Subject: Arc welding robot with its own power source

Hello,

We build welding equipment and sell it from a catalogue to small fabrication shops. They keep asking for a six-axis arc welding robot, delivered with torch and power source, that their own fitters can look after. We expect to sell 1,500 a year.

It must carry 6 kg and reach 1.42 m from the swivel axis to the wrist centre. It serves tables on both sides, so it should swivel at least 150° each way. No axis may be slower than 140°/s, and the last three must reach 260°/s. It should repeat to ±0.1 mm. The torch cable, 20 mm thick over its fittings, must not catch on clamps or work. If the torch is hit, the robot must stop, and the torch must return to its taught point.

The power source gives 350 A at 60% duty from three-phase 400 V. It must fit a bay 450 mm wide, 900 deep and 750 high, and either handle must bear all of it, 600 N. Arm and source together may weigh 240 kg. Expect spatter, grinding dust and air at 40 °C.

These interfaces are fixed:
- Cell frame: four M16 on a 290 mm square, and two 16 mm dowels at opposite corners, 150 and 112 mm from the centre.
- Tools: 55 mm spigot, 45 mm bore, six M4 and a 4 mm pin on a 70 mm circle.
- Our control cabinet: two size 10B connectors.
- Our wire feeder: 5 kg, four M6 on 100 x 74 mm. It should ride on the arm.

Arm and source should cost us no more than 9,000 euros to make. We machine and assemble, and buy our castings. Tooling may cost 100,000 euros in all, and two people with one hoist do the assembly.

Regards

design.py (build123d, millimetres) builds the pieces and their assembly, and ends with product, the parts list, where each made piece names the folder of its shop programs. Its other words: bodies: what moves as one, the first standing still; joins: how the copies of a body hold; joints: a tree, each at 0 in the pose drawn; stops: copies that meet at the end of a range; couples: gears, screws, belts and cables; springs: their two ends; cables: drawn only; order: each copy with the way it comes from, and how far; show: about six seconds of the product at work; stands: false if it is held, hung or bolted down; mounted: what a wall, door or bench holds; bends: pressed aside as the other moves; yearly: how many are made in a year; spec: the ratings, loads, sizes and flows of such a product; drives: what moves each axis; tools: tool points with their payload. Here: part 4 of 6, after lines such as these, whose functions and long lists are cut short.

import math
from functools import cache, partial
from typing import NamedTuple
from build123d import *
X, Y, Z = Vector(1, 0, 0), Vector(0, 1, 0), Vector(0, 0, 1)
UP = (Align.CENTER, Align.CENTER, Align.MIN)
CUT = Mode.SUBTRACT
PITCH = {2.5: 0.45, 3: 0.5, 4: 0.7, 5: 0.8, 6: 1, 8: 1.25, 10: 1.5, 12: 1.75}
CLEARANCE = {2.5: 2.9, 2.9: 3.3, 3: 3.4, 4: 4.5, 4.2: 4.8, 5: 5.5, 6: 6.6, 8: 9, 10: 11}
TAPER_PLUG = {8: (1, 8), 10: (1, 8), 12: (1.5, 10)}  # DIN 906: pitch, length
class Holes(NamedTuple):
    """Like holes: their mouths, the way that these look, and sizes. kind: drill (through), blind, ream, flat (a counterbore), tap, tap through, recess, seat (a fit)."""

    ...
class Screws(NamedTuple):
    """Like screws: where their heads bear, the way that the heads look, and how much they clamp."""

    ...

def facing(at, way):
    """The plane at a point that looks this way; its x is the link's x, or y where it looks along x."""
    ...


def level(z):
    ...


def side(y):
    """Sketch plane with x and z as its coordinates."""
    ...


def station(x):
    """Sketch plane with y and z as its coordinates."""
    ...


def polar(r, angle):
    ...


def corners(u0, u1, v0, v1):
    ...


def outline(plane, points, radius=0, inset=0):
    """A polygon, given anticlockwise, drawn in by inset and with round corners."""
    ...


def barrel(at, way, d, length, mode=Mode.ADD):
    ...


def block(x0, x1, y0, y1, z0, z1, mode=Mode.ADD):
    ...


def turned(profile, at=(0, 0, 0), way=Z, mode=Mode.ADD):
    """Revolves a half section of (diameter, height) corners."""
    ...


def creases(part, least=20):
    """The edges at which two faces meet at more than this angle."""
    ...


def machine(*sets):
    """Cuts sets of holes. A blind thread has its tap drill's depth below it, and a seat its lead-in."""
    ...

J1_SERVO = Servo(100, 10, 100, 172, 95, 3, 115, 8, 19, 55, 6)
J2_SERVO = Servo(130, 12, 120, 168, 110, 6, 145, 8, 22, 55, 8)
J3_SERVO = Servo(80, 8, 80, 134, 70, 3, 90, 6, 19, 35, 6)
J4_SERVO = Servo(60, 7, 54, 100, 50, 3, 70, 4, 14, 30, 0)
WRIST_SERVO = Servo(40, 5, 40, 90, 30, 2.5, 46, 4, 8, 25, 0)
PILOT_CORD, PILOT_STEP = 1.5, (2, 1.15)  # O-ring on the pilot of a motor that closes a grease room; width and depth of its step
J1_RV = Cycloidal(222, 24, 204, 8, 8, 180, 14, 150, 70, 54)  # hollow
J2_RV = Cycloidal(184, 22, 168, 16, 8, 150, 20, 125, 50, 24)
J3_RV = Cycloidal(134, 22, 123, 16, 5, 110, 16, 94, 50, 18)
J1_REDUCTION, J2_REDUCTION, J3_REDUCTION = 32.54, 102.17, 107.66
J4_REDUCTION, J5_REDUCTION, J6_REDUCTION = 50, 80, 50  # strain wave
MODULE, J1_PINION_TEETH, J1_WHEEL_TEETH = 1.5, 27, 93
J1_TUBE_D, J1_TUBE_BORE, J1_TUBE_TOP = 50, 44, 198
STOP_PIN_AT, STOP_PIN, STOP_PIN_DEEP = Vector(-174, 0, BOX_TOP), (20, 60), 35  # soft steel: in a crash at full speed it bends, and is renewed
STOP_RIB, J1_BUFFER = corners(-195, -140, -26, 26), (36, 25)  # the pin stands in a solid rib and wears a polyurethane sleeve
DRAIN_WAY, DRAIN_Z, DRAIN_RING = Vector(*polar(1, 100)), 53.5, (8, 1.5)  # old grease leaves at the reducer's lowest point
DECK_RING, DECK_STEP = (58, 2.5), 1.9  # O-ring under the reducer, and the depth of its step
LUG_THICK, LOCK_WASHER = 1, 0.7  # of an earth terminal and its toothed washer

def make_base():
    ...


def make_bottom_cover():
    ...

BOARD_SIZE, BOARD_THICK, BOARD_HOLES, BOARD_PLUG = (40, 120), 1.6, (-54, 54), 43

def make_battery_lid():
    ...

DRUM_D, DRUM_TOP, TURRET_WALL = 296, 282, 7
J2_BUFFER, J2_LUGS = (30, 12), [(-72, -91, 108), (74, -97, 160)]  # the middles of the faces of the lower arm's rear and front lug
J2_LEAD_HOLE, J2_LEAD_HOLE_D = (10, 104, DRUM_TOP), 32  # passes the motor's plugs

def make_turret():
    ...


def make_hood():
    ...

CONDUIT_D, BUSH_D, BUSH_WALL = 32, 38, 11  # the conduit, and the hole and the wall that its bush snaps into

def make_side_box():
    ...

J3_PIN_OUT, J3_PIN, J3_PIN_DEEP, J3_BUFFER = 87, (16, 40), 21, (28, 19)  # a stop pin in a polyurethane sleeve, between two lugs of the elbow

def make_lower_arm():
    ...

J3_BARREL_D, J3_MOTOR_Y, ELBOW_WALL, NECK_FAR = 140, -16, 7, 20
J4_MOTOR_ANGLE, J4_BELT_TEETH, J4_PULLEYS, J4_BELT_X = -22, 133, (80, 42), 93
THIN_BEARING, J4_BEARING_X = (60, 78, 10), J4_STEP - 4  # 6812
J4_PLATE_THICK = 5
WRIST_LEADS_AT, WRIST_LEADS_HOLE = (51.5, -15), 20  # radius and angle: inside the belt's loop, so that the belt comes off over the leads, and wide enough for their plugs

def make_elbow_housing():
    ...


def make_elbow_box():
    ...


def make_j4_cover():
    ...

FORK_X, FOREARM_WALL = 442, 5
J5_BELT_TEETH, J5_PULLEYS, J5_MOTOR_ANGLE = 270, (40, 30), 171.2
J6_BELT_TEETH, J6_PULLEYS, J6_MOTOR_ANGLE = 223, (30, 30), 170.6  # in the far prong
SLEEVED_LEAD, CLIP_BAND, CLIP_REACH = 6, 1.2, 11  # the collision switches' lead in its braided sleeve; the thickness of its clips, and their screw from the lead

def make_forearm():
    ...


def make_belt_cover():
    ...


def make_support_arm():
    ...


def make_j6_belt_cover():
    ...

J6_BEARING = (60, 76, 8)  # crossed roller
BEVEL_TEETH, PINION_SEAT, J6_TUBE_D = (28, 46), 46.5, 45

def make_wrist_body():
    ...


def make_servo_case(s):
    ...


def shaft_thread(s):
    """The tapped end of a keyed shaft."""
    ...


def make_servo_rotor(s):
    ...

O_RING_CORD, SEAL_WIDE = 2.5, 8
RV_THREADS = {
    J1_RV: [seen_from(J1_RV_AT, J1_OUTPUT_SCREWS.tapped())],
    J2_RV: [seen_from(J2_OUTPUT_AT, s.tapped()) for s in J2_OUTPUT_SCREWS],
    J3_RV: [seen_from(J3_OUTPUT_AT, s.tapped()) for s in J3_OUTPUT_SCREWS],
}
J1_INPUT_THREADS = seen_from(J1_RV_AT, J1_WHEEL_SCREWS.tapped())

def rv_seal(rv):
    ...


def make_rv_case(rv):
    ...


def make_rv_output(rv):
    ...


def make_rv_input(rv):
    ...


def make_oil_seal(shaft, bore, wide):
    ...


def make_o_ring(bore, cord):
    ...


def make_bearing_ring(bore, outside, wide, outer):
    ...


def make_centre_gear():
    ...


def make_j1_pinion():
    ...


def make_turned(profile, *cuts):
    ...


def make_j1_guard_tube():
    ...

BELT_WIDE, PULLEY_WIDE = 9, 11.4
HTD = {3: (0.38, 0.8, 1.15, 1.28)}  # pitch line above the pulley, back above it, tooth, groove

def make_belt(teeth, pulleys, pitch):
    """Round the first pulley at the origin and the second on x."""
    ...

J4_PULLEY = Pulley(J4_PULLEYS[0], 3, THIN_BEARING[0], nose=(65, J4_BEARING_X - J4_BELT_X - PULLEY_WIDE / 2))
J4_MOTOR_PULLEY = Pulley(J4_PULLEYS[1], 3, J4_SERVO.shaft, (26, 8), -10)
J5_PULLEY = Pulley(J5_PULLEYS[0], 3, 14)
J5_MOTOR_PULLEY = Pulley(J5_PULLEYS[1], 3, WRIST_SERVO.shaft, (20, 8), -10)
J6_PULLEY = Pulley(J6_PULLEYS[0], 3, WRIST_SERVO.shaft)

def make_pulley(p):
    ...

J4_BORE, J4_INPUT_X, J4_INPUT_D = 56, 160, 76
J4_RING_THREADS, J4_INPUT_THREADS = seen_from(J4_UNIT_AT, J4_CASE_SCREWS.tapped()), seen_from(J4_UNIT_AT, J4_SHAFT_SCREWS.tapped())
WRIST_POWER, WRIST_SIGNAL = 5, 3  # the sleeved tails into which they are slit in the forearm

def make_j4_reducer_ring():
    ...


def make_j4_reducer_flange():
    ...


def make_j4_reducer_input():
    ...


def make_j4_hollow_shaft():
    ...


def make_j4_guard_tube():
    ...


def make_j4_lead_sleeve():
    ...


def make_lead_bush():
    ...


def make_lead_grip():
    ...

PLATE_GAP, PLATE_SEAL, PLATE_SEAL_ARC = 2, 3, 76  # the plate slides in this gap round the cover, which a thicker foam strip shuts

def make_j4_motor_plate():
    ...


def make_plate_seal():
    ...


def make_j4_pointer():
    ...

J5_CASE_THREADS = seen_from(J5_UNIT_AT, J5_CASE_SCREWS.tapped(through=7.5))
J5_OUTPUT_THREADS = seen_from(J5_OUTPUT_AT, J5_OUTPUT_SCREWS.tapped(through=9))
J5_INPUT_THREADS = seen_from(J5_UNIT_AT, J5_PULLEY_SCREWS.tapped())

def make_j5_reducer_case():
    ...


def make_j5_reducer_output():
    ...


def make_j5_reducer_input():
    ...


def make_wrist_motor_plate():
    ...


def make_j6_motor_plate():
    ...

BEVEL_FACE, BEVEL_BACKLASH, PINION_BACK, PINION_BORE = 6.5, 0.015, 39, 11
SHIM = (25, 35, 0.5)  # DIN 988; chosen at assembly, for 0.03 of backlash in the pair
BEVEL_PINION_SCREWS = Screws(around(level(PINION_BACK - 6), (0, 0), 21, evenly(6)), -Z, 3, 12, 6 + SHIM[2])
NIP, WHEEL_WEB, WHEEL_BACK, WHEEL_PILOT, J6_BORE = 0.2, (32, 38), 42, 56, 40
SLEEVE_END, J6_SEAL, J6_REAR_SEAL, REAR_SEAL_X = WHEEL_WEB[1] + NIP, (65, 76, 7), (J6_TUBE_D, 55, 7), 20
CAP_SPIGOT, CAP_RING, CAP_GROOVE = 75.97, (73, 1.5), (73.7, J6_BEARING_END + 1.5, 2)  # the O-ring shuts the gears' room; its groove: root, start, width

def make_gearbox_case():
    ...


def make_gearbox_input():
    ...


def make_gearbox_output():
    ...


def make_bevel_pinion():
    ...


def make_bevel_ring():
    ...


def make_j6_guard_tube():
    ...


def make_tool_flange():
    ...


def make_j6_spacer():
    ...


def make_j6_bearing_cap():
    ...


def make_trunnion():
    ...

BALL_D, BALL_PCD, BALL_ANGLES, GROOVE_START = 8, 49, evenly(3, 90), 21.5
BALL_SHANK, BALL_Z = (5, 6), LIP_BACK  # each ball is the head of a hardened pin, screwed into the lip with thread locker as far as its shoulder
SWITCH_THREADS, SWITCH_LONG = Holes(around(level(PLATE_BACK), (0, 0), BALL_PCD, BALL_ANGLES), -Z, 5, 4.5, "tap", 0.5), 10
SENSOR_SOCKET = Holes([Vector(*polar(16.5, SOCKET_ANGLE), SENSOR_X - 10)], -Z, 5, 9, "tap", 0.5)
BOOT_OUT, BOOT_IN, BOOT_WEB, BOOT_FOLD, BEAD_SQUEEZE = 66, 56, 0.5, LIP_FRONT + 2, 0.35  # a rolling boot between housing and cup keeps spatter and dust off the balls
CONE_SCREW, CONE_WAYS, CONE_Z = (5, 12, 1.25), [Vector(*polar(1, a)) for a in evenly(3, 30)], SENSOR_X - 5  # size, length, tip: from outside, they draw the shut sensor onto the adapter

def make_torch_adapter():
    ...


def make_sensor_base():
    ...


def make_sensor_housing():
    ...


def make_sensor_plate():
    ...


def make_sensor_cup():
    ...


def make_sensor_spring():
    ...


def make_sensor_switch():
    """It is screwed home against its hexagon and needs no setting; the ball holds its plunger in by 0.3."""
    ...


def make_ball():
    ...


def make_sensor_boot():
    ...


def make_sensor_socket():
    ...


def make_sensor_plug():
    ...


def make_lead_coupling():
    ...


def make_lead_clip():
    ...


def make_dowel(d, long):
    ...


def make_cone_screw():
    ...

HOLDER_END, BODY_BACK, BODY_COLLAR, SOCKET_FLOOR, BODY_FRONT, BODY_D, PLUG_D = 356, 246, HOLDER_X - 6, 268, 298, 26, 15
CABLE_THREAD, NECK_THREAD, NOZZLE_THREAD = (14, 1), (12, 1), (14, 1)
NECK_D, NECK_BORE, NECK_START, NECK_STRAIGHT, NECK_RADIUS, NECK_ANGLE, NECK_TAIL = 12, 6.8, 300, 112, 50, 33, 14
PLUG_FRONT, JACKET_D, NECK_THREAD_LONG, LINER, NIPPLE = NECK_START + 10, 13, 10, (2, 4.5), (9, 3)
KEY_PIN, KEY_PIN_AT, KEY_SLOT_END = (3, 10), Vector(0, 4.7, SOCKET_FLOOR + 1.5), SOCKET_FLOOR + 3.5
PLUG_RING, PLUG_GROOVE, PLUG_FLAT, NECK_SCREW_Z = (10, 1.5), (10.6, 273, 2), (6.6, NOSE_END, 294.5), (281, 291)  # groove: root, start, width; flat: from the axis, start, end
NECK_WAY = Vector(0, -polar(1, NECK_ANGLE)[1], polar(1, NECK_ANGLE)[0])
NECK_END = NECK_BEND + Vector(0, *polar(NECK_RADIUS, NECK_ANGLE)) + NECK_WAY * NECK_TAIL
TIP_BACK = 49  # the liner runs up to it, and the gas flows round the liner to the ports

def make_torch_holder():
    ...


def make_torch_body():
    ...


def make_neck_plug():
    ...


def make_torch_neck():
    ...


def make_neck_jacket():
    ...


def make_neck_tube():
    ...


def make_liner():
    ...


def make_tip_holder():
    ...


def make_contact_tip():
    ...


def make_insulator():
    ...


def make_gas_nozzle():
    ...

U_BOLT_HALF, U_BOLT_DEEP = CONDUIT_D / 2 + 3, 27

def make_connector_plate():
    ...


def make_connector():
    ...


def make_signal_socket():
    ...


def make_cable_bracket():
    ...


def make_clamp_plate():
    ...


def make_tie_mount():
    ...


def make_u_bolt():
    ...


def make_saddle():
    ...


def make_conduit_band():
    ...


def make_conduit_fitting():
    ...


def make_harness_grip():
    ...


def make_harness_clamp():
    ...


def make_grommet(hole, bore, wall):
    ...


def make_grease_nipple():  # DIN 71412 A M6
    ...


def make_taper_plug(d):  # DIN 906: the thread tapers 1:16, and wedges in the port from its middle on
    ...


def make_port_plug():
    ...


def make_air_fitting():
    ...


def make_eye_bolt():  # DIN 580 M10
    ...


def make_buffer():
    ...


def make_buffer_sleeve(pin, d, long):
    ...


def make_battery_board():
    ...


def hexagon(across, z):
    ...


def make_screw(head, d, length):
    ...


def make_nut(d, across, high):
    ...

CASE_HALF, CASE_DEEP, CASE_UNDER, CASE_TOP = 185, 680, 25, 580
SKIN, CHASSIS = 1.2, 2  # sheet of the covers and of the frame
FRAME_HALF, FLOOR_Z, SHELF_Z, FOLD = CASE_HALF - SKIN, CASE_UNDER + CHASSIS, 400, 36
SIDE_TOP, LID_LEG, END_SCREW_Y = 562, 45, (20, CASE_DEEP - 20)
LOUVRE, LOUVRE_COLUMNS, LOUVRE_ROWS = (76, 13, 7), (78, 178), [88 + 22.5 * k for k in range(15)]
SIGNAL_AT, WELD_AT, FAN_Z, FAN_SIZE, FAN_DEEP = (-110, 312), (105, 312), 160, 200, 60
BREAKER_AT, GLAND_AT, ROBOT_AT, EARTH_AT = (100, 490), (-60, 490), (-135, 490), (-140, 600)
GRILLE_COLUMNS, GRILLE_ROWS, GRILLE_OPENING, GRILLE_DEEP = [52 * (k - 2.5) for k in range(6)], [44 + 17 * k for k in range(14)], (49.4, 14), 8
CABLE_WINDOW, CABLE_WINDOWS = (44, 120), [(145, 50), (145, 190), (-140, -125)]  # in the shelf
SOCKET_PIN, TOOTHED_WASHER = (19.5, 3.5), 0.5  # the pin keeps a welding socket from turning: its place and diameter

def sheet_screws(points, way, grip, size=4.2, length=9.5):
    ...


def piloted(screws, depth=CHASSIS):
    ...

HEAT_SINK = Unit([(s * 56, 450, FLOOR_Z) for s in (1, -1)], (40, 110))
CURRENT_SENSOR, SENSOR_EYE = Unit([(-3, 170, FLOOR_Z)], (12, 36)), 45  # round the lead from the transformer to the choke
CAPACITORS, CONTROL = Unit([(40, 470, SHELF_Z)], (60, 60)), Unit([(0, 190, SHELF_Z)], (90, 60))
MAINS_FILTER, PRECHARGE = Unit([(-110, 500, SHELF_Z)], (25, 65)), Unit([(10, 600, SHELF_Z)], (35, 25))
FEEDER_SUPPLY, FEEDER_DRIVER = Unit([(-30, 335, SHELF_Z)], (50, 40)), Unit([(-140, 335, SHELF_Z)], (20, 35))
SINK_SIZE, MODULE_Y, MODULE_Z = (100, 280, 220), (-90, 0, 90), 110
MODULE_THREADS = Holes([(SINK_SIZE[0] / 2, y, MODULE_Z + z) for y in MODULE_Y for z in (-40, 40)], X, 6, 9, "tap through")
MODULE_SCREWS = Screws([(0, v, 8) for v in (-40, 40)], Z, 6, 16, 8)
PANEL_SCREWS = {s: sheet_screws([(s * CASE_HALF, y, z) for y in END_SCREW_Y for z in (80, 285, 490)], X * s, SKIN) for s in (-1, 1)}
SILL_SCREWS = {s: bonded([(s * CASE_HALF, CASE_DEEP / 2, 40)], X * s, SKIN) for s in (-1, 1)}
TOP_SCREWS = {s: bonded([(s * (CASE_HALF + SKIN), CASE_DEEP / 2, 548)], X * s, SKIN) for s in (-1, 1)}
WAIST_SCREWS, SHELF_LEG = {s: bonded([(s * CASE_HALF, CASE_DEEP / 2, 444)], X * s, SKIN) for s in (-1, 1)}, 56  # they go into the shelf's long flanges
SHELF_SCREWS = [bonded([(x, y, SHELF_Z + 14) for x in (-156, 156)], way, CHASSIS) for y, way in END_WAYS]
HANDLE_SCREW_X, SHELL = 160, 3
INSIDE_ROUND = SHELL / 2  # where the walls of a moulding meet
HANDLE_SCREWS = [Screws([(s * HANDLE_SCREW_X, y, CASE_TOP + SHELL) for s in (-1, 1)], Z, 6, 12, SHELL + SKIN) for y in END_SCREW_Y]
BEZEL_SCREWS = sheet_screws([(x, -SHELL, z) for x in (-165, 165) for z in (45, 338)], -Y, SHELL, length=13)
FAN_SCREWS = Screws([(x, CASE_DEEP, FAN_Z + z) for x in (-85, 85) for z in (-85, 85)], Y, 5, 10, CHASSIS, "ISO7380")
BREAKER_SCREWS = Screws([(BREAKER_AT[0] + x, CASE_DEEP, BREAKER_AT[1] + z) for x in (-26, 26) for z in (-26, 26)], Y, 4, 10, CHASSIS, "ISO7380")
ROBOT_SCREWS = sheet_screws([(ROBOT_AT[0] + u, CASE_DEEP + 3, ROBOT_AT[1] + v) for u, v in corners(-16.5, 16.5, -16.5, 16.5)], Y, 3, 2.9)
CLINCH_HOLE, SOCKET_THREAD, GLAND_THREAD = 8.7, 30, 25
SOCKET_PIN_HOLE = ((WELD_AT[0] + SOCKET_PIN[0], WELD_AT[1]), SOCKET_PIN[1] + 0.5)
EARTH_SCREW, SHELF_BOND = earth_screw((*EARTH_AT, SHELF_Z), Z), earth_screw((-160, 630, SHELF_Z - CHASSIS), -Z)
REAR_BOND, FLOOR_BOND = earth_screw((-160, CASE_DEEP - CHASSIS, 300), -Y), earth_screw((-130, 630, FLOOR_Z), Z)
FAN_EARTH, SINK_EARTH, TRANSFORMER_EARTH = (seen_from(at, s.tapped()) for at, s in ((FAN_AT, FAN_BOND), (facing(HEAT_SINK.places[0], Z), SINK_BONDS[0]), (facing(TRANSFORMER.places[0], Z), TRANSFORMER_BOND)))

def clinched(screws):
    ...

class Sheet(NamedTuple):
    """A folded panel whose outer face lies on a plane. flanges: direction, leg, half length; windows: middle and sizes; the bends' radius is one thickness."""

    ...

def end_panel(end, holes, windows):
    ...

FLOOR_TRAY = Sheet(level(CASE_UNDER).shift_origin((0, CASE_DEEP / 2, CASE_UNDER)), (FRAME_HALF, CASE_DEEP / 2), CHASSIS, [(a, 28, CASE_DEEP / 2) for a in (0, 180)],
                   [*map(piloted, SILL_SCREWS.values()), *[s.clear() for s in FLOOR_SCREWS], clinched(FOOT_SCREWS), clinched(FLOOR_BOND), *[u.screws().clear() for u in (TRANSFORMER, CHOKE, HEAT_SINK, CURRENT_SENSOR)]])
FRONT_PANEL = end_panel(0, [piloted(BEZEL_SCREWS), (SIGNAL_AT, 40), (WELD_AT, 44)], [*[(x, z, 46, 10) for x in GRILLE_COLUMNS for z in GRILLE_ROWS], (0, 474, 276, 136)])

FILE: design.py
REAR_PANEL = end_panel(1, [FAN_SCREWS.clear(), BREAKER_SCREWS.clear(), (BREAKER_AT, 36), (GLAND_AT, GLAND_THREAD + 0.4), (WELD_AT, SOCKET_THREAD + 0.4), SOCKET_PIN_HOLE,
                           (ROBOT_AT, 28.4), piloted(ROBOT_SCREWS), clinched(REAR_BOND)],
                       [(x, FAN_Z + 12 * k, 46, 7) for x in (-52, 0, 52) for k in range(-7, 8) if x == 0 or abs(k) < 6])
SHELF_UNITS = {"Capacitor bank": CAPACITORS, "Control unit": CONTROL, "Mains filter": MAINS_FILTER, "Precharge unit": PRECHARGE, "Feeder supply": FEEDER_SUPPLY, "Feeder driver": FEEDER_DRIVER}
SHELF = Sheet(facing((0, CASE_DEEP / 2, SHELF_Z - CHASSIS), Z), (FRAME_HALF, CASE_DEEP / 2 - CHASSIS), CHASSIS,
              [*[(a, 26, FRAME_HALF - 8) for a in (90, 270)], *[(a, SHELF_LEG, CASE_DEEP / 2 - FOLD - 2) for a in (0, 180)]],
              [*map(piloted, [*SHELF_SCREWS, *WAIST_SCREWS.values()]), clinched(EARTH_SCREW), clinched(SHELF_BOND), *[u.screws().clear() for u in SHELF_UNITS.values()]],
              [(*at, *CABLE_WINDOW) for at in CABLE_WINDOWS])  # a tray, folded up on all four edges
CASE_LID = Sheet(facing((0, CASE_DEEP / 2, CASE_TOP), -Z), (CASE_HALF + SKIN, CASE_DEEP / 2), SKIN, [(a, LID_LEG, CASE_DEEP / 2) for a in (0, 180)],
                 [*[s.clear() for s in TOP_SCREWS.values()], *[s.clear_from_behind() for s in HANDLE_SCREWS]])


def side_panel(s):
    """It lies on its inner face, as the louvres rise outward."""
    middle = Vector(s * FRAME_HALF, CASE_DEEP / 2, (CASE_UNDER + 3 + SIDE_TOP) / 2)
    return Sheet(Plane(middle, x_dir=Y * s, z_dir=X * s), (CASE_DEEP / 2, SIDE_TOP - middle.Z), SKIN, [], [PANEL_SCREWS[s].clear(), SILL_SCREWS[s].clear(), WAIST_SCREWS[s].clear(), piloted(TOP_SCREWS[s], SKIN)])


def louvre_places(s):
    return [tuple(side_panel(s).plane.to_local_coords(Vector(s * FRAME_HALF, y, z)))[:2] for y in LOUVRE_COLUMNS for z in LOUVRE_ROWS]


def make_sheet(sheet):
    t = sheet.thick
    with BuildPart() as panel:
        extrude(outline(Plane.XY, sheet.flat()), t, dir=Z)
        for angle, leg, half in sheet.flanges:
            out = sheet.half[angle % 180 // 90]
            with BuildSketch(Plane.XZ.rotated((0, 0, angle))):
                with Locations((out - 2 * t, 2 * t)):
                    Circle(2 * t)
                    Circle(t, mode=CUT)
                    Rectangle(2 * t, 2 * t, align=(Align.MIN, Align.MAX), mode=Mode.INTERSECT)
                Polygon(*corners(out - t, out, 2 * t, leg), align=None)
            extrude(amount=half, both=True)
        machine(*sheet.own_holes())
        if sheet.windows:
            extrude([outline(Plane.XY, corners(u - w / 2, u + w / 2, v - h / 2, v + h / 2), 3) for u, v, w, h in sheet.windows], t, dir=Z, mode=CUT)
    return panel.part


def louvre_wedge(z):
    long, wide, high = LOUVRE
    foot, ridge = [(u, v, z) for u, v in corners(-long / 2, long / 2, -wide / 2, wide / 2)], [(u, -wide / 2, z + high) for u in (high - long / 2, long / 2 - high)]
    faces = [foot, [foot[0], foot[1], ridge[1], ridge[0]], [foot[1], foot[2], ridge[1]], [foot[2], foot[3], ridge[0], ridge[1]], [foot[3], foot[0], ridge[0]]]
    return Solid(Shell([Face(Wire.make_polygon(f)) for f in faces])).fix()


def make_side_panel(s):
    hood, hollow = louvre_wedge(SKIN), louvre_wedge(0)
    with BuildPart() as panel:
        add(make_sheet(side_panel(s)))
        with Locations(*louvre_places(s)):
            add(hood)
            add(hollow, mode=CUT)
    return panel.part


BEZEL_HALF, BEZEL_UNDER, BEZEL_CREASE, BEZEL_TOP, BEZEL_CORNER, DRAFT = 188, 16, 348, 583, 16, 0.03
BEZEL_SIDE = [(0, 36), (BEZEL_CREASE, 36), (368, 76), (420, 74), (490, 66), (550, 54), (600, 38)]  # height, depth
BEZEL_SILL, SILL_DEEP = corners(-170, 170, 4, 26), 38  # a bar under the grille
BEZEL_CHEEK = (CASE_UNDER + 1, 62, 12)  # laps each side panel's lower corner: from, to, depth
CONSOLE_TILT, CONSOLE_SIZE, CONSOLE_THICK, CONSOLE_GAP = 6, (290, 168), 2, 1
CORNER_BOSS, CORNER_BOSSES = (22, 5), [(s * CONSOLE_SIZE[0] / 2, -CONSOLE_SIZE[1] / 2) for s in (-1, 1)]  # the console's notched lower corners fit round them
CONSOLE_AT = facing((0, -32, 470), (0, -polar(1, CONSOLE_TILT)[0], polar(1, CONSOLE_TILT)[1]))
STRIP, STRIP_Y = corners(-152, 152, 283, 341), -24  # recess of the sockets
DARK_KEYS, PALE_KEYS, KNOB_AT = [(-118, -8), *[(u, -58) for u in (-118, -84, -28, 7, 64, 105)]], [(-114, 41), (64, 41)], (112, 42)
KEY_HOLE, ENCODER_BUSH, SIGNAL_BOSS = 19, 9, 8
DISPLAYS, DISPLAY_HOLE, FILTER = [(-62, 58), (13, 58)], (53, 22), (64, 28, 1)  # amperes and volts, each behind a red filter
LAMP_D, LAMP_ROWS = 3.2, [[(u + 11 * k, 38) for k in range(-2, 3)] for u, _ in DISPLAYS]
LAMP_COLUMNS = [[(u, top - step * k) for k in range(count)] for u, top, step, count in ((-91, 0, 10, 4), (-22, 3, 7.5, 6), (5, 3, 7.5, 6), (60, 0, 10, 4), (93, 2, 9, 5))]
PANEL_BOARD = [(-101, -44), (103, -44), (103, 27), (50, 27), (50, 72), (-101, 72)]  # between the keys
STANDOFF, STANDOFFS, PANEL_PLUG = (4.2, 12), [(-75, -36), (76, -36), (76, 19), (-24.5, 66), (-75, 19)], (-58, -34)
PANEL_BOARD_SCREWS = Screws([(u, v, -STANDOFF[1] - BOARD_THICK) for u, v in STANDOFFS], -Z, 3, 8, BOARD_THICK)
SIGNAL_SCREWS = sheet_screws([(SIGNAL_AT[0] + u, STRIP_Y - 3, SIGNAL_AT[1] + v) for u, v in corners(-16.5, 16.5, -16.5, 16.5)], -Y, 3, 2.9)


def drafted_box(points, radius, y0, y1, inset=0):
    """A prism along y that narrows from y0 to y1."""
    return loft([outline(side(y0), points, radius, inset), outline(side(y1), points, radius, inset + DRAFT * abs(y1 - y0))], ruled=True, mode=Mode.PRIVATE)


def bezel_body(inset):
    half, c = BEZEL_HALF - inset, BEZEL_CORNER - inset * 0.6
    plans = [(z + inset * (1 if z == 368 else 0.6 if z == BEZEL_CREASE else 0), d - inset) for z, d in BEZEL_SIDE]
    with BuildPart() as body:
        loft([outline(level(z), [(-half - 4, 1), (-half - 4, c + 4 - d), (c - half, -d), (half - c, -d), (half + 4, c + 4 - d), (half + 4, 1)]) for z, d in plans], ruled=True)
        add(drafted_box(corners(-BEZEL_HALF, BEZEL_HALF, BEZEL_UNDER, BEZEL_TOP), 10 - inset, 0, -80, inset), mode=Mode.INTERSECT)
    return body.part


def bezel_skin():
    with BuildPart() as skin:
        add(bezel_body(0))
        fillet(creases(skin.part).filter_by(Axis.X).filter_by_position(Axis.Z, BEZEL_CREASE - 1, BEZEL_CREASE + 1), INSIDE_ROUND)
        add(drafted_box(BEZEL_SILL, 4, 0, -SILL_DEEP))
    return skin.part


def bezel_pockets(grown):
    (w, h), near = (v / 2 + CONSOLE_GAP + grown for v in CONSOLE_SIZE), CONSOLE_AT.offset(-grown)
    mouth = corners(-w - 16, w + 16, CONSOLE_AT.origin.Z - h - 8, CONSOLE_AT.origin.Z + h + 12)
    with BuildPart() as recess:
        loft([outline(near, corners(-w, w, -h, h), 5 + grown), outline(side(-84), mouth, 8 + grown)], ruled=True)
        fillet(recess.faces().sort_by(Axis.Y)[-1].edges(), CONSOLE_GAP + grown)
        d, high = CORNER_BOSS[0] - 2 * grown, CORNER_BOSS[1]
        for at in CORNER_BOSSES:
            turned([(0, 0), (d, 0), (d - 2, high), (0, high)], near.from_local_coords(at), near.z_dir, CUT)
    with BuildPart() as strip:
        add(drafted_box(STRIP, 5 + grown, -40, STRIP_Y + grown, -grown))
        fillet(strip.faces().sort_by(Axis.Y)[-1].edges(), INSIDE_ROUND + grown)
    return [recess.part, strip.part]


def bezel_room(slats):
    with BuildPart() as sill:
        add(drafted_box(BEZEL_SILL, INSIDE_ROUND + 0.5, 0, SHELL - SILL_DEEP, SHELL))
        fillet(sill.faces().sort_by(Axis.Y)[0].edges(), INSIDE_ROUND)
    with BuildPart() as room:
        add(bezel_body(SHELL))
        fillet(creases(room.part, 1).filter_by(Axis.X).filter_by_position(Axis.Z, BEZEL_SIDE[3][0] - 1, BEZEL_SIDE[5][0] + 1), 20)  # the bends beside the console
        fillet(creases(room.part).filter_by_position(Axis.Y, -100, -1), INSIDE_ROUND)
        for wall in (slats, *bezel_pockets(SHELL)):
            add(wall, mode=CUT)
            fillet(room.edges(Select.NEW), INSIDE_ROUND)
        add(sill.part)
    return room.part


def make_bezel():
    (w, h), front = (v / 2 for v in GRILLE_OPENING), -BEZEL_SIDE[0][1]
    openings = [(x, z) for x in GRILLE_COLUMNS for z in GRILLE_ROWS]
    slats = drafted_box(corners(GRILLE_COLUMNS[0] - w - 3, GRILLE_COLUMNS[-1] + w + 3, GRILLE_ROWS[0] - h - 3, GRILLE_ROWS[-1] + h + 3), SHELL, front, front + GRILLE_DEEP)
    opening, vent = drafted_box(corners(-w, w, -h, h), 0, front + GRILLE_DEEP, front, -0.3), drafted_box(corners(-3, 3, -4.5, 4.5), 0, -16, front, -0.3)
    skin, cutters = bezel_skin(), [bezel_room(slats), *bezel_pockets(0)]
    with BuildPart() as bezel:
        add(skin)
        for cutter in cutters:
            add(cutter, mode=CUT)
        for x, _, z in BEZEL_SCREWS.points:
            turned([(0, 0), (13, 0), (14.2, -front - 2), (0, -front - 2)], (x, 0, z), -Y)
        for p in SIGNAL_SCREWS.moved(-SIGNAL_SCREWS.grip):
            turned([(0, 1), (7, 1), (6.6, SIGNAL_BOSS), (0, SIGNAL_BOSS)], p, Y)
        with Locations(*[(x, 0, z) for x, z in openings]):
            add(opening, mode=CUT)
        with Locations(*[(s * 178, 0, z) for s in (-1, 1) for z in GRILLE_ROWS[1:]]):
            add(vent, mode=CUT)
        for s in (-1, 1):
            add(drafted_box(corners(*sorted((s * (CASE_HALF + 0.3), s * BEZEL_HALF)), *BEZEL_CHEEK[:2]), 0, 0, BEZEL_CHEEK[2]))
        add(drafted_box(corners(-24, 24, 243, 270), 2, front + 1.5, front - 1.5))  # land for the badge
        add(drafted_box(corners(-138, 138, 395, 545), 5, -10, -50), mode=CUT)  # window behind the console
        for x, _, z in BEZEL_SCREWS.points:
            turned([(0, 0), (4.8, 0), (4.8, SHELL), (8.8, SHELL), (10, 40), (0, 40)], (x, 0, z), -Y, CUT)
        machine(piloted(SIGNAL_SCREWS, SIGNAL_BOSS), *[Holes([(x, STRIP_Y, z)], -Y, d, SHELL) for (x, z), d in ((SIGNAL_AT, 28.4), (WELD_AT, SOCKET_THREAD + 0.4), SOCKET_PIN_HOLE)])
    return bezel.part


def console_outline():
    with BuildSketch() as console:
        RectangleRounded(*CONSOLE_SIZE, 4)
        with Locations(*CORNER_BOSSES):
            Circle(CORNER_BOSS[0] / 2 + 0.5, mode=CUT)
        with Locations(*DARK_KEYS, *PALE_KEYS):
            RectangleRounded(KEY_HOLE, KEY_HOLE, 2, mode=CUT)
        with Locations(KNOB_AT):
            Circle(ENCODER_BUSH / 2 + 0.15, mode=CUT)
        with Locations(*DISPLAYS):
            RectangleRounded(*DISPLAY_HOLE, 1, mode=CUT)
        with Locations(*[at for lamps in LAMP_ROWS + LAMP_COLUMNS for at in lamps]):
            Circle(LAMP_D / 2, mode=CUT)
        with Locations(*STANDOFFS):
            Circle(STANDOFF[0] / 2, mode=CUT)
    return console.face()


def make_console():
    with BuildPart() as console:
        extrude(console_outline(), CONSOLE_THICK, dir=Z)
    return console.part


def filter_outline():
    return outline(Plane.XY, corners(-FILTER[0] / 2, FILTER[0] / 2, -FILTER[1] / 2, FILTER[1] / 2), 2)


def make_display_filter():
    with BuildPart() as pane:
        extrude(filter_outline(), FILTER[2], dir=Z)
    return pane.part


def panel_board_outline():
    return outline(Plane.XY, PANEL_BOARD, 2)


def make_panel_board():
    with BuildPart() as board:
        extrude(panel_board_outline(), BOARD_THICK, dir=Z)
        with Locations(*STANDOFFS):
            Hole(1.6)
    return board.part


HANDLE_HIGH, HANDLE_CROWN, HANDLE_THICK, HANDLE_SKIRT, GRIP_UNDER, GRIP_HALF = 66, 78, 38, 42, 48, 112
LEG_DRAFT, HANDLE_RIBS, HANDLE_RIB_TOP = 0.012, (-8, 0, 8), 70.5  # on the inner face of each leg
SKIRT_IN, SKIRT_FLARE = CASE_HALF + SKIN + 0.3, 2.5  # the skirts lean 3 degrees, since the mould's halves shut beside them


def handle_skin(inset):
    out, low = SKIRT_IN + SHELL - inset, -HANDLE_SKIRT
    flank = [(out + SKIRT_FLARE, low), (out, 6 - inset), (out - 13 + inset * 0.3, 10 - inset), (156 - inset * 0.9, HANDLE_HIGH - inset * 0.9)]
    with BuildPart() as skin:
        with BuildSketch(Plane.XZ):
            with BuildLine():
                Polyline(*[(-x, z) for x, z in flank[::-1]], *flank)
                ThreePointArc(flank[-1], (0, HANDLE_CROWN - inset), (-flank[-1][0], flank[-1][1]))
            make_face()
        extrude(amount=HANDLE_THICK, both=True)
        half = HANDLE_THICK / 2 - inset
        extrude(outline(station(0), [(-half - 1, low), (half + 1, low), (half, 0), (half - 5, HANDLE_CROWN), (5 - half, HANDLE_CROWN), (-half, 0)]), 200, both=True, mode=Mode.INTERSECT)
    return skin.part


def leg_face(z, s=1):
    return s * (GRIP_HALF + LEG_DRAFT * (GRIP_UNDER - z)), z


def handle_opening():
    return outline(side(0), [leg_face(-10, -1), leg_face(-10), leg_face(GRIP_UNDER), leg_face(GRIP_UNDER, -1)], 7)

def between_skirts():
    """Where the case goes."""
    tip, root = SKIRT_IN + SKIRT_FLARE, SKIRT_IN + SKIRT_FLARE * SHELL / (HANDLE_SKIRT + SHELL)
    return outline(side(0), [(-tip, -HANDLE_SKIRT), (tip, -HANDLE_SKIRT), (root, 0), (-root, 0)])


def handle_room():
    """Three bays: under the grip, and in each leg."""
    with BuildPart() as room:
        add(handle_skin(SHELL))
        for s in (-1, 1):
            leg = [leg_face(-HANDLE_SKIRT), (GRIP_HALF + 1.9, -HANDLE_SKIRT), (GRIP_HALF + 3.1, HANDLE_CROWN), leg_face(HANDLE_CROWN)]
            extrude(outline(side(0), [(s * x, z) for x, z in leg][::s]), HANDLE_THICK, both=True, mode=CUT)
    return [bay.fillet(INSIDE_ROUND, creases(bay).filter_by_position(Axis.Z, 1 - HANDLE_SKIRT, HANDLE_CROWN)) for bay in room.solids()]


def make_handle():
    skin, bays = handle_skin(0), handle_room()
    with BuildPart() as handle:
        add(skin)
        add(bays, mode=CUT)
        for s in (-1, 1):
            turned([(0, 0), (16, 0), (19, HANDLE_HIGH), (0, HANDLE_HIGH)], (s * HANDLE_SCREW_X, 0, 0))
        add(skin, mode=Mode.INTERSECT)
        extrude(handle_opening(), HANDLE_THICK, both=True, mode=CUT)
        extrude(between_skirts(), HANDLE_THICK, both=True, mode=CUT)
        for s in (-1, 1):
            turned([(0, 0), (6.6, 0), (6.6, SHELL), (11, SHELL), (14, HANDLE_CROWN), (0, HANDLE_CROWN)], (s * HANDLE_SCREW_X, 0, 0), Z, CUT)
            for y in HANDLE_RIBS:
                rib = corners(*sorted((s * (GRIP_HALF - 1.5), s * (GRIP_HALF + 1.5))), y - 0.5, y + 0.5)
                loft([outline(level(0), rib), outline(level(HANDLE_RIB_TOP), rib, 0, -0.7)], ruled=True)
    return handle.part


def make_key():
    with BuildPart() as key:
        extrude(outline(level(0), corners(-12, 12, -13, 13), 3), 2, dir=Z)
        extrude(outline(level(0), corners(-KEY_HOLE / 2, KEY_HOLE / 2, -KEY_HOLE / 2, KEY_HOLE / 2), 2), 14, dir=-Z)
        barbs = [(KEY_HOLE / 2, -8), (KEY_HOLE / 2 + 0.5, -CONSOLE_THICK - 0.1), (-KEY_HOLE / 2 - 0.5, -CONSOLE_THICK - 0.1), (-KEY_HOLE / 2, -8)]
        extrude(outline(side(0), barbs), 3, both=True)
        with Locations(*[(s * (KEY_HOLE / 2 - 1.6), 0, -7.5) for s in (-1, 1)]):  # lets the barbs spring
            Box(1.2, KEY_HOLE, 13, mode=CUT)
    return key.part


def make_encoder():
    return make_turned([(0, -CONSOLE_THICK - 12), (18, -CONSOLE_THICK - 12), (18, -CONSOLE_THICK), (ENCODER_BUSH, -CONSOLE_THICK), (ENCODER_BUSH, 6), (6.1, 6), (6.1, -8), (0, -8)])


def make_encoder_shaft():
    return make_turned([(0, -7.9), (6, -7.9), (6, 18), (0, 18)])


def make_knob():
    return make_turned([(20, 1), (48, 1), (48, 4), (44, 6), (42, 20), (38, 22), (0, 22), (0, 18), (5.94, 18), (5.94, 8), (20, 8)])


def make_feeder_socket():
    with BuildPart() as socket:
        turned([(0, -20), (28, -20), (28, 0), (26, 3), (26, 9), (38, 9), (38, 22), (35, 24), (0, 24)])
        extrude(outline(level(0), corners(-21, 21, -21, 21), 4), 3, dir=Z)
        machine(Holes([(u, v, 3) for u, v in corners(-16.5, 16.5, -16.5, 16.5)], Z, CLEARANCE[2.9], 3))
    return socket.part


def make_welding_socket():
    with BuildPart() as socket:
        turned([(0, -44), (12, -44), (12, -26), (SOCKET_THREAD, -26), (SOCKET_THREAD, 0), (52, 0), (52, 6), (46, 16), (24, 16), (24, 12), (13, 12), (13, -10), (0, -10)])
        with PolarLocations(27, 10):
            Cylinder(4, 40, mode=CUT)
        barrel((SOCKET_PIN[0], 0, 0), -Z, SOCKET_PIN[1], 1.8)
    return socket.part


def make_socket_cap():
    return make_turned([(0, 2), (12.4, 2), (13.08, 3), (13.08, 6), (12.6, 7), (12.6, 12), (23.6, 12), (23.6, 17), (21, 18), (7, 18), (7, 14), (0, 14)])


def make_edge_trim():
    window, lip = corners(-CABLE_WINDOW[0] / 2, CABLE_WINDOW[0] / 2, -CABLE_WINDOW[1] / 2, CABLE_WINDOW[1] / 2), 1.2
    with BuildPart() as trim:
        extrude(outline(level(0), window, 3), CHASSIS, dir=Z)
        for z in (-lip, CHASSIS):
            extrude(outline(level(z), window, 4, -1), lip, dir=Z)
        extrude(outline(level(-lip), window, 1.5, 1.5), CHASSIS + 2 * lip, dir=Z, mode=CUT)
    return trim.part


def make_foot():
    return make_turned([(14, -CASE_UNDER), (32, -CASE_UNDER), (38, 0), (6.6, 0), (6.6, -12), (14, -12)])


def make_clinch_nut():
    return make_turned([(6, -0.9), (CLINCH_HOLE, -0.9), (CLINCH_HOLE, 0), (11, 0), (11, 4), (6, 4)])


def make_ring_terminal():
    with BuildPart() as terminal:
        Cylinder(6, LUG_THICK, align=UP)
        block(0, 14, -3, 3, 0, LUG_THICK)
        barrel((12, 0, 3), X, 6, 12)
        Hole(3.2)
    return terminal.part


def make_gland():
    with BuildPart() as gland:
        turned([(0, -12), (GLAND_THREAD, -12), (GLAND_THREAD, 0), (28, 0), (28, 24), (22, 32), (0, 32)])
        extrude(hexagon(33, 0), 6, dir=Z)
        Hole(8.5)
    return gland.part


FAN_THREADS = Holes([(u, v, 0) for u, v in corners(-85, 85, -85, 85)], -Z, 5, 10, "tap")
BREAKER_THREADS = Holes([(u, v, 0) for u, v in corners(-26, 26, -26, 26)], -Z, 4, 10, "tap")


def make_fan():
    with BuildPart() as fan:
        extrude(outline(level(0), corners(-FAN_SIZE / 2, FAN_SIZE / 2, -FAN_SIZE / 2, FAN_SIZE / 2), 10), FAN_DEEP, dir=Z)
        Hole(FAN_SIZE / 2 - 4)
        turned([(0, 4), (80, 4), (80, FAN_DEEP), (0, FAN_DEEP)])
        with Locations((0, 0, FAN_DEEP - 3)), PolarLocations(68, 4, 45):  # struts
            Box(60, 6, 6)
        with Locations((0, 0, 26)), PolarLocations(62, 7), Locations(Rot(35, 0, 0)):  # blades
            Box(56, 46, 2)
        machine(FAN_THREADS, FAN_EARTH)
    return fan.part


def make_breaker():
    with BuildPart() as breaker:
        block(-34, 34, -38, 38, 0, 70)
        barrel((0, 0, 0), -Z, 35, 8)
        block(-6, 6, -16, 16, -26, -8)
        machine(BREAKER_THREADS)
    return breaker.part


def make_wound_unit(unit, coil, high, *more):
    """Transformer or choke: a foot, the core and its winding."""
    half = unit.holes[0] + 12
    with BuildPart() as wound:
        extrude(outline(level(0), corners(-half, half, -half, half), 6), 14, dir=Z)
        block(-half, half, -20, 20, 14, high)
        turned([(0, 32), (coil - 8, 32), (coil, 36), (coil, high - 22), (coil - 8, high - 18), (0, high - 18)])
        machine(unit.threads(), *more)
    return wound.part


def make_heat_sink():
    wide, long, high = SINK_SIZE
    with BuildPart() as sink:
        block(wide / 2 - 14, wide / 2, -long / 2, long / 2, 0, high)
        block(-wide / 2, wide / 2, -long / 2, long / 2, 0, 14)
        with Locations(*[(-2, 0, z) for z in range(26, high, 12)]):
            Box(wide - 4, long, 2)
        machine(HEAT_SINK.threads(), MODULE_THREADS, SINK_EARTH)
    return sink.part


def make_power_module():
    with BuildPart() as module:
        extrude(outline(level(0), corners(-17, 17, -47, 47), 3), 8, dir=Z)
        block(-17, 17, -33, 33, 8, 26)
        with Locations((0, 0, 26)), GridLocations(0, 23, 1, 3):  # terminals
            Box(14, 14, 4, align=UP)
        machine(MODULE_SCREWS.clear())
    return module.part


def make_capacitor_bank():
    with BuildPart() as bank:
        block(-72, 72, -72, 72, 0, 14)
        with Locations((0, 0, 14)), GridLocations(68, 68, 2, 2):
            Cylinder(31, 96, align=UP)
        machine(CAPACITORS.threads())
    return bank.part


def make_current_sensor():
    with BuildPart() as sensor:
        extrude(outline(level(0), corners(-19, 19, -43, 43), 4), 14, dir=Z)
        extrude(outline(station(-13), corners(-28, 28, 8, SENSOR_EYE + 28), 5), 26)
        machine(Holes([(13, 0, SENSOR_EYE)], X, 20, 26), CURRENT_SENSOR.threads())
    return sensor.part


def make_thermostat():
    with BuildPart() as thermostat:
        turned([(0, -6), (6, -6), (6, 0), (16, 0), (16, 14), (0, 14)])
        extrude(hexagon(17, 0), 4, dir=Z)
    return thermostat.part


def make_boxed_unit(unit, high):
    u, v = (at + 10 for at in unit.holes)
    with BuildPart() as box:
        extrude(outline(level(0), corners(-u, u, -v, v), 4), high, dir=Z)
        machine(unit.threads())
    return box.part


# ---------------------------------------------------------------- parts list
ORANGE, BLACK, DARK, ANODISED = "#f0582a paint", "black paint", "#55565a plastic", "#47484a anodised"
MAKERS, PIECES, PLACES, BODIES, JOINS = {}, {}, {}, {"base": []}, []


def listed(v):
    return [round(a, 4) + 0.0 for a in v]


def thread(male, d, pitch, start, end):
    """A thread along the piece's own axis."""
    return {"male": male, "d": d, "pitch": pitch, "from": [0, 0, start], "to": [0, 0, end]}


def tapped(*sets):
    return [{"male": False, "d": h.d, "pitch": h.fine or PITCH[h.d], "from": listed(Vector(p)), "to": listed(Vector(p) - h.way * h.depth)} for h in sets for p in h.points]


def made(name, maker, material, finish, **more):
    MAKERS[name], PIECES[name] = maker, {"folder": name.lower().replace(" ", "_"), "material": material, "finish": finish, **more}


def bought(name, maker, sold_as, material="steel C45", finish="steel", grams=None, **more):
    MAKERS[name], PIECES[name] = maker, {"bought": sold_as, "material": material, "finish": finish, **({"grams": grams} if grams else {}), **more}


def standard(name, maker, sold_as, finish):
    MAKERS[name], PIECES[name] = maker, {"bought": sold_as, "finish": finish}
    return name


def buy_servo(name, s, rating, grams, in_grease=False):
    sold_as = f"AC servo motor {rating}, {s.flange} flange, with {'shaft oil seal, ' if in_grease else ''}24 V brake and 17-bit absolute encoder"
    bought(f"{name} motor", partial(make_servo_case, s), sold_as, "aluminium A380", BLACK, round(grams * 0.75))
    bought(f"{name} motor rotor", partial(make_servo_rotor, s), sold_as, grams=round(grams * 0.25), threads=tapped(shaft_thread(s)) if s.key else [])


def buy_cycloidal(name, rv, sold_as, grams):
    bought(f"{name} reducer case", partial(make_rv_case, rv), sold_as, finish=ORANGE, grams=round(grams * 0.36))
    bought(f"{name} reducer output", partial(make_rv_output, rv), sold_as, grams=round(grams * 0.61), threads=tapped(*RV_THREADS[rv]))
    bought(f"{name} reducer input", partial(make_rv_input, rv), sold_as, threads=tapped(J1_INPUT_THREADS) if rv == J1_RV else [])
    buy_seal(f"{name} oil seal", rv_seal(rv))
    buy_o_ring(f"{name} O-ring", rv.body - 4, O_RING_CORD)


def buy_o_ring(name, bore, cord):
    standard(name, partial(make_o_ring, bore, cord), f"ORING {bore}x{cord}", "black rubber")


def buy_seal(name, size):
    bought(name, partial(make_oil_seal, *size), "radial shaft seal {} x {} x {}".format(*size), "rubber NBR", "black rubber")


def buy_bearing(name, size, sold_as):
    for ring in ("inner", "outer"):
        bought(f"{name} {ring} ring", partial(make_bearing_ring, *size, ring == "outer"), sold_as, "bearing steel 100Cr6")


def buy_pulley(name, p):
    threads = tapped(Holes([(pulley_radius(p), 0, p.set_screw)], X, 4, pulley_radius(p) - p.bore / 2)) if p != J5_PULLEY else []
    bought(name, partial(make_pulley, p), f"timing pulley HTD {p.pitch}M, {p.teeth} teeth, bored to {p.bore}", "aluminium 6061-T6", "aluminium", threads=threads)


def pulley_radius(p):
    """Where the set screw enters."""
    return p.hub[0] / 2 if p.set_screw else p.teeth * p.pitch / (2 * math.pi) - HTD[p.pitch][0] - HTD[p.pitch][3]


made("Base", make_base, "cast iron", ORANGE)
made("Turret", make_turret, "ductile iron", ORANGE)
made("Lower arm", make_lower_arm, "ductile iron", ORANGE)
for name, maker in {"Battery lid": make_battery_lid, "Hood": make_hood, "Side box": make_side_box, "Elbow housing": make_elbow_housing, "Elbow box": make_elbow_box, "Forearm": make_forearm,
                    "Belt cover": make_belt_cover, "Support arm": make_support_arm, "J6 belt cover": make_j6_belt_cover}.items():
    made(name, maker, "aluminium A356", ORANGE)
made("Wrist body", make_wrist_body, "aluminium A356", BLACK)
made("J4 cover", make_j4_cover, "aluminium 6061-T6", ORANGE)
made("Centre gear", make_centre_gear, "case-hardening steel 16MnCr5", "steel")
made("J1 pinion", make_j1_pinion, "case-hardening steel 16MnCr5", "steel")
made("J1 guard tube", make_j1_guard_tube, "steel C45", "blackened steel")
made("J4 hollow shaft", make_j4_hollow_shaft, "steel C45", "blackened steel")
made("J4 guard tube", make_j4_guard_tube, "aluminium 6061-T6", "aluminium")
made("J4 lead sleeve", make_j4_lead_sleeve, "aluminium 6061-T6", "aluminium")
made("Lead bush", make_lead_bush, "acetal (POM)", "white plastic")
made("J4 motor plate", make_j4_motor_plate, "mild steel S235", ORANGE)
made("J4 pointer", make_j4_pointer, "mild steel S235", ORANGE)
made("Wrist motor plate", make_wrist_motor_plate, "mild steel S235", "zinc steel")
made("J6 motor plate", make_j6_motor_plate, "mild steel S235", "zinc steel")
made("J6 guard tube", make_j6_guard_tube, "stainless steel 303", "steel")
made("Tool flange", make_tool_flange, "steel C45", "bright steel")
made("J6 spacer", make_j6_spacer, "steel C45", "steel")
made("J6 bearing cap", make_j6_bearing_cap, "aluminium 6061-T6", ANODISED)
made("Trunnion", make_trunnion, "steel C45", "steel")
made("Torch adapter", make_torch_adapter, "aluminium 6061-T6", ANODISED)
made("Sensor base", make_sensor_base, "aluminium 6061-T6", "bright aluminium")
made("Sensor housing", make_sensor_housing, "aluminium 6061-T6", ANODISED)
made("Sensor plate", make_sensor_plate, "case-hardening steel 16MnCr5", "steel")
made("Sensor cup", make_sensor_cup, "aluminium 6061-T6", "bright aluminium")
made("Sensor spring", make_sensor_spring, "spring steel", "steel")
made("Torch holder", make_torch_holder, "phenolic laminate", "#3a3a3c plastic")
made("Torch body", make_torch_body, "brass C360", "brass", threads=[thread(True, *CABLE_THREAD, BODY_BACK, BODY_BACK + 12)])
made("Neck plug", make_neck_plug, "brass C360", "brass")
made("Torch neck", make_torch_neck, "copper", "copper", threads=[{**thread(True, *NECK_THREAD, 0, 0), "from": listed(NECK_END), "to": listed(NECK_END - NECK_WAY * NECK_THREAD_LONG)}])
made("Neck tube", make_neck_tube, "stainless steel 304", "steel")
made("Tip holder", make_tip_holder, "copper", "copper", threads=[thread(False, *NECK_THREAD, -NECK_THREAD_LONG, -2), thread(True, *NECK_THREAD, 9, 4), thread(False, 6, PITCH[6], 56, 47)])
made("Bottom cover", make_bottom_cover, "galvanised steel DX51D", "zinc steel")
made("Connector plate", make_connector_plate, "mild steel S235", BLACK)
made("Cable bracket", make_cable_bracket, "structural steel S355", BLACK)
made("Tail bracket", make_cable_bracket, "structural steel S355", ORANGE, folder="cable_bracket")
made("Clamp plate", make_clamp_plate, "steel DC01", "dark grey paint")
made("Battery board", make_battery_board, "FR4", "green")
made("Floor tray", partial(make_sheet, FLOOR_TRAY), "steel DC01", BLACK)
made("Front panel", partial(make_sheet, FRONT_PANEL), "steel DC01", BLACK)
made("Rear panel", partial(make_sheet, REAR_PANEL), "steel DC01", BLACK)
made("Shelf", partial(make_sheet, SHELF), "galvanised steel DX51D", "zinc steel")
made("Case lid", partial(make_sheet, CASE_LID), "steel DC01", "#f26a26 paint")
made("Right side panel", partial(make_side_panel, 1), "steel DC01", "#f26a26 paint")
made("Left side panel", partial(make_side_panel, -1), "steel DC01", "#f26a26 paint")
made("Bezel", make_bezel, "ABS V0", DARK)
made("Handle", make_handle, "PA6-GF30", DARK)
made("Console", make_console, "aluminium 5052-H32", "#d2d3d4 paint")
made("Display filter", make_display_filter, "acrylic", "#8c1c1c plastic")
made("Panel board", make_panel_board, "FR4", "green")

buy_servo("J1", J1_SERVO, "1.5 kW, 4.8 Nm, 3000 rpm, 5000 at most", 5600, in_grease=True)
buy_servo("J2", J2_SERVO, "1.5 kW, 7.2 Nm, 2000 rpm, 3000 at most", 8000, in_grease=True)
buy_servo("J3", J3_SERVO, "750 W, 2.4 Nm, 3000 rpm, 6000 at most", 3000, in_grease=True)
buy_servo("J4", J4_SERVO, "200 W, 0.64 Nm, 3000 rpm, 6000 at most", 1300)
buy_servo("Wrist", WRIST_SERVO, "100 W, 0.32 Nm, 3000 rpm, 6000 at most", 600)
buy_cycloidal("J1", J1_RV, f"hollow cycloidal reducer size 50C, ratio {J1_REDUCTION}", 14600)
buy_cycloidal("J2", J2_RV, f"cycloidal reducer size 60N, ratio {J2_REDUCTION}", 8900)
buy_cycloidal("J3", J3_RV, f"cycloidal reducer size 25N, ratio {J3_REDUCTION}", 3800)
for name, servo in (("J1", J1_SERVO), ("J2", J2_SERVO), ("J3", J3_SERVO)):
    buy_o_ring(f"{name} pilot O-ring", servo.pilot, PILOT_CORD)
buy_o_ring("Deck O-ring", *DECK_RING)
buy_o_ring("Drain O-ring", *DRAIN_RING)
buy_o_ring("Neck O-ring", *PLUG_RING)
buy_o_ring("Cap O-ring", *CAP_RING)
bought("Plate seal", make_plate_seal, f"self-adhesive EPDM foam strip {J4_PLATE_THICK} x {PLATE_SEAL}, 85 long", "foam", "black rubber")
for d, (pitch, long) in TAPER_PLUG.items():
    bought(f"Taper plug M{d}", partial(make_taper_plug, d), f"taper screw plug DIN906 M{d}x{pitch}, steel, hexagon socket {d // 2}", "mild steel S235", "blackened steel",
           threads=[{**thread(True, d, pitch, 0, -long), "taper": "1:16"}])
J4_UNIT = f"large-bore strain wave reducer size 32 with crossed roller bearing, bore {J4_BORE}, ratio {J4_REDUCTION}"
J5_UNIT, J6_UNIT = (f"strain wave {kind} with crossed roller bearing, ratio {ratio}" for kind, ratio in (("reducer size 17", J5_REDUCTION), ("gearbox size 14, flat type,", J6_REDUCTION)))
bought("J4 reducer ring", make_j4_reducer_ring, J4_UNIT, grams=1300, threads=tapped(J4_RING_THREADS))
bought("J4 reducer flange", make_j4_reducer_flange, J4_UNIT, finish="blackened steel", grams=1500)
bought("J4 reducer input", make_j4_reducer_input, J4_UNIT, grams=350, threads=tapped(J4_INPUT_THREADS))
bought("J5 reducer case", make_j5_reducer_case, J5_UNIT, finish="blackened steel", grams=340, threads=tapped(J5_CASE_THREADS))
bought("J5 reducer output", make_j5_reducer_output, J5_UNIT, finish="blackened steel", grams=250, threads=tapped(J5_OUTPUT_THREADS))
bought("J5 reducer input", make_j5_reducer_input, J5_UNIT, grams=70, threads=tapped(J5_INPUT_THREADS))
bought("J6 gearbox case", make_gearbox_case, J6_UNIT, grams=190)
bought("J6 gearbox input", make_gearbox_input, J6_UNIT, grams=50)
bought("J6 gearbox output", make_gearbox_output, J6_UNIT, grams=100, threads=tapped(BEVEL_PINION_SCREWS.tapped()))
bought("Bevel pinion", make_bevel_pinion, f"bevel gear module {MODULE}, {BEVEL_TEETH[0]} teeth, hardened and ground, bore {PINION_BORE}", "case-hardening steel 16MnCr5")
bought("Bevel wheel", make_bevel_ring, f"bevel gear module {MODULE}, {BEVEL_TEETH[1]} teeth, hardened and ground, bore {J6_BORE}", "case-hardening steel 16MnCr5")
bought("Pinion shim", partial(make_turned, corners(*SHIM[:2], 0, SHIM[2])), "shim ring DIN 988 {} x {} x {}".format(*SHIM), "spring steel")
for name, p in {"J4 pulley": J4_PULLEY, "J4 motor pulley": J4_MOTOR_PULLEY, "J5 pulley": J5_PULLEY, "J5 motor pulley": J5_MOTOR_PULLEY, "J6 pulley": J6_PULLEY}.items():
    buy_pulley(name, p)
BELTS = {"J4": (J4_BELT_TEETH, J4_PULLEYS, 3), "J5": (J5_BELT_TEETH, J5_PULLEYS, 3), "J6": (J6_BELT_TEETH, J6_PULLEYS, 3)}
for name, (teeth, pulleys, pitch) in BELTS.items():
    bought(f"{name} belt", partial(make_belt, teeth, pulleys, pitch), f"timing belt HTD {teeth * pitch}-{pitch}M-{BELT_WIDE}", "rubber CR", "black rubber")
for name in ("J4 bearing", "Support bearing"):
    buy_bearing(name, THIN_BEARING, "ball bearing 6812-2RS, {} x {} x {}".format(*THIN_BEARING))
buy_bearing("J6 bearing", J6_BEARING, "crossed roller bearing 60 x 76 x 8")
buy_seal("Guard tube seal", (J1_TUBE_D, 72, SEAL_WIDE))
buy_seal("J6 oil seal", J6_SEAL)
buy_seal("J6 rear seal", J6_REAR_SEAL)
bought("Grease nipple", make_grease_nipple, "grease nipple M6 DIN 71412 A", finish="zinc steel", threads=[thread(True, 6, PITCH[6], 0, -5.5)])
bought("Contact tip", make_contact_tip, "contact tip M6 x 28 for 1.2 mm wire", "copper", "copper", threads=[thread(True, 6, PITCH[6], TIP_BACK, 54.7)])
bought("Nozzle insulator", make_insulator, "ceramic nozzle insulator, screw-on M12 x 1 to M14 x 1", "ceramic", "#2f3032 plastic", 7, threads=[thread(True, *NOZZLE_THREAD, 20, 12), thread(False, *NECK_THREAD, 2, 9.5)])
bought("Gas nozzle", make_gas_nozzle, "narrow-gap gas nozzle 15 x 70, screw-on M14 x 1", "copper", "nickel", threads=[thread(False, *NOZZLE_THREAD, 10, 22)])
bought("Neck jacket", make_neck_jacket, f"glass-silicone insulating sleeving {NECK_D} x 0.5, 250 C", "silicone", "#58595b rubber")
bought("Liner", make_liner, "neck liner {} x {} for 1.2 mm wire, with nipple".format(*LINER), "spring steel")
bought("Collision switch", make_sensor_switch, "precision plunger switch M5 x 0.5, 24 V 20 mA, closed when pressed", "stainless steel 304", grams=3, threads=[thread(True, 5, SWITCH_THREADS.fine, 0, 3.5)])
bought("Sensor ball", make_ball, "screw-in locating pin with ball head {}, thread M{} x {}, hardened and ground".format(BALL_D, *BALL_SHANK), "bearing steel 100Cr6", "bright steel",
       threads=[thread(True, BALL_SHANK[0], PITCH[BALL_SHANK[0]], 0, BALL_SHANK[1])])
bought("Sensor boot", make_sensor_boot, f"rolling diaphragm {BOOT_OUT} x {BOOT_IN} with two beads, silicone", "silicone", "black rubber")
bought("Sensor socket", make_sensor_socket, "panel socket M5 x 0.5, 3 poles, 60 V 1 A, with wires", "brass C360", "nickel", 2, threads=[thread(True, 5, SENSOR_SOCKET.fine, *ends) for ends in ((0, -5), (2, 7))])

bought("Sensor plug", make_sensor_plug, "moulded cable plug M5 x 0.5, 3 poles, 60 V 1 A", "PA6", "black plastic", 2, threads=[thread(False, 5, SENSOR_SOCKET.fine, 0, 4)])
bought("Lead coupling", make_lead_coupling, "moulded cable plug and cable socket M5 x 0.5, 3 poles, 60 V 1 A, screwed together", "PA6", "black plastic", 4)
bought("Lead clip", make_lead_clip, f"nylon P-clip {SLEEVED_LEAD} mm, 10 wide, M4, black", "PA6", "black plastic", flexible=True)
bought("Cone screw", make_cone_screw, "cone point set screw ISO 4027 M{} x {}".format(*CONE_SCREW), finish="blackened steel", threads=[thread(True, 5, PITCH[5], 0, 2 - CONE_SCREW[1])])
bought("Nylon plug", partial(make_screw, "ISO4026", 8, 10), "nylon set screw M8 x 10", "PA6", "#3a3a3c plastic", threads=[thread(True, 8, PITCH[8], 0, -10)])
bought("Port plug", make_port_plug, "hexagon head blanking plug M8 with collar", finish="zinc steel", threads=[thread(True, 8, PITCH[8], 0, -8)])
bought("Air fitting", make_air_fitting, "self-sealing push-in elbow M8 for 6 mm tube", "PBT-GF30", "black plastic", 12, threads=[thread(True, 8, PITCH[8], 0, -8)])
for name, size in {"Key pin": KEY_PIN, "J1 stop pin": STOP_PIN, "J3 stop pin": J3_PIN}.items():
    standard(name, partial(make_dowel, *size), "ISO2338 {}x{}".format(*size), "steel")
bought("Harness connector", make_connector, "heavy-duty connector size 10B, bulkhead housing with cap, insert of 42 poles and earth, 250 V 10 A", "aluminium A380", "#3c3d40 paint", 210)
bought("Signal socket", make_signal_socket, "panel socket M12, 8 poles, 24 V, with cap", "zinc", "black plastic", 25, threads=[thread(True, 12, 1, 0, -12)])
bought("Signal socket nut", partial(make_nut, 12, 16, 4), "lock nut M12 x 1", "brass C360", "nickel", threads=[thread(False, 12, 1, 0, 4)])
bought("U-bolt", make_u_bolt, f"U-bolt M5 for {CONDUIT_D} mm tube", finish="zinc steel", threads=[{**thread(True, 5, PITCH[5], 9, -12), "from": [x, 0, 9], "to": [x, 0, -12]} for x in (-U_BOLT_HALF, U_BOLT_HALF)])
standard("Nut M5", partial(make_nut, 5, 8, 4.7), "ISO4032 M5", "zinc steel")
bought("Saddle", make_saddle, f"rubber saddle for {CONDUIT_D} mm tube, self-adhesive", "rubber NBR", "black rubber")
bought("Conduit band", make_conduit_band, "worm drive hose clip DIN 3017, 25 to 40, 9 wide", "stainless steel 304", "bright steel")
bought("Conduit fitting", make_conduit_fitting, f"snap-in bush for {CONDUIT_D} mm corrugated conduit, with retaining rib", "PA6", "black plastic")
bought("Harness clamp", make_harness_clamp, "split cable clamp, seven-way, for cables of 5 to 8 mm", "PA6", "black plastic")
bought("Harness grip", make_harness_grip, "split cable clamp bar, seven-way, for cables of 5 to 8 mm", "PA6", "black plastic")
bought("Lead grip", make_lead_grip, f"slit sealing insert {WRIST_LEADS_HOLE} mm for flat cable", "rubber NBR", "black rubber")
for name, size in {"Grommet": (25, 20, ELBOW_WALL), "Large grommet": (J2_LEAD_HOLE_D, 22, TURRET_WALL), "Small grommet": (7, WRIST_SIGNAL, FOREARM_WALL)}.items():
    bought(name, partial(make_grommet, *size), f"split rubber grommet for a {size[0]} mm hole", "rubber NBR", "black rubber")
bought("Tie mount", make_tie_mount, "screw-on saddle mount for cable ties up to 9 mm", "PA6", "grey plastic")
for name in ("Eye bolt", "Transport eye bolt"):
    bought(name, make_eye_bolt, "eye bolt DIN 580 M10", finish="zinc steel", threads=[thread(True, 10, PITCH[10], 0, -17)])
for name, pin, size in (("J1 buffer", STOP_PIN, J1_BUFFER), ("J3 buffer", J3_PIN, J3_BUFFER)):
    bought(name, partial(make_buffer_sleeve, pin[0], *size), f"polyurethane buffer sleeve {size[0]} x {pin[0]} x {size[1]}", "TPU", "#e2622c rubber")
bought("J2 buffer", make_buffer, "polyurethane buffer {} x {} with M8 stud".format(*J2_BUFFER), "TPU", "#e2622c rubber", threads=[thread(True, 8, PITCH[8], 0, -10)])
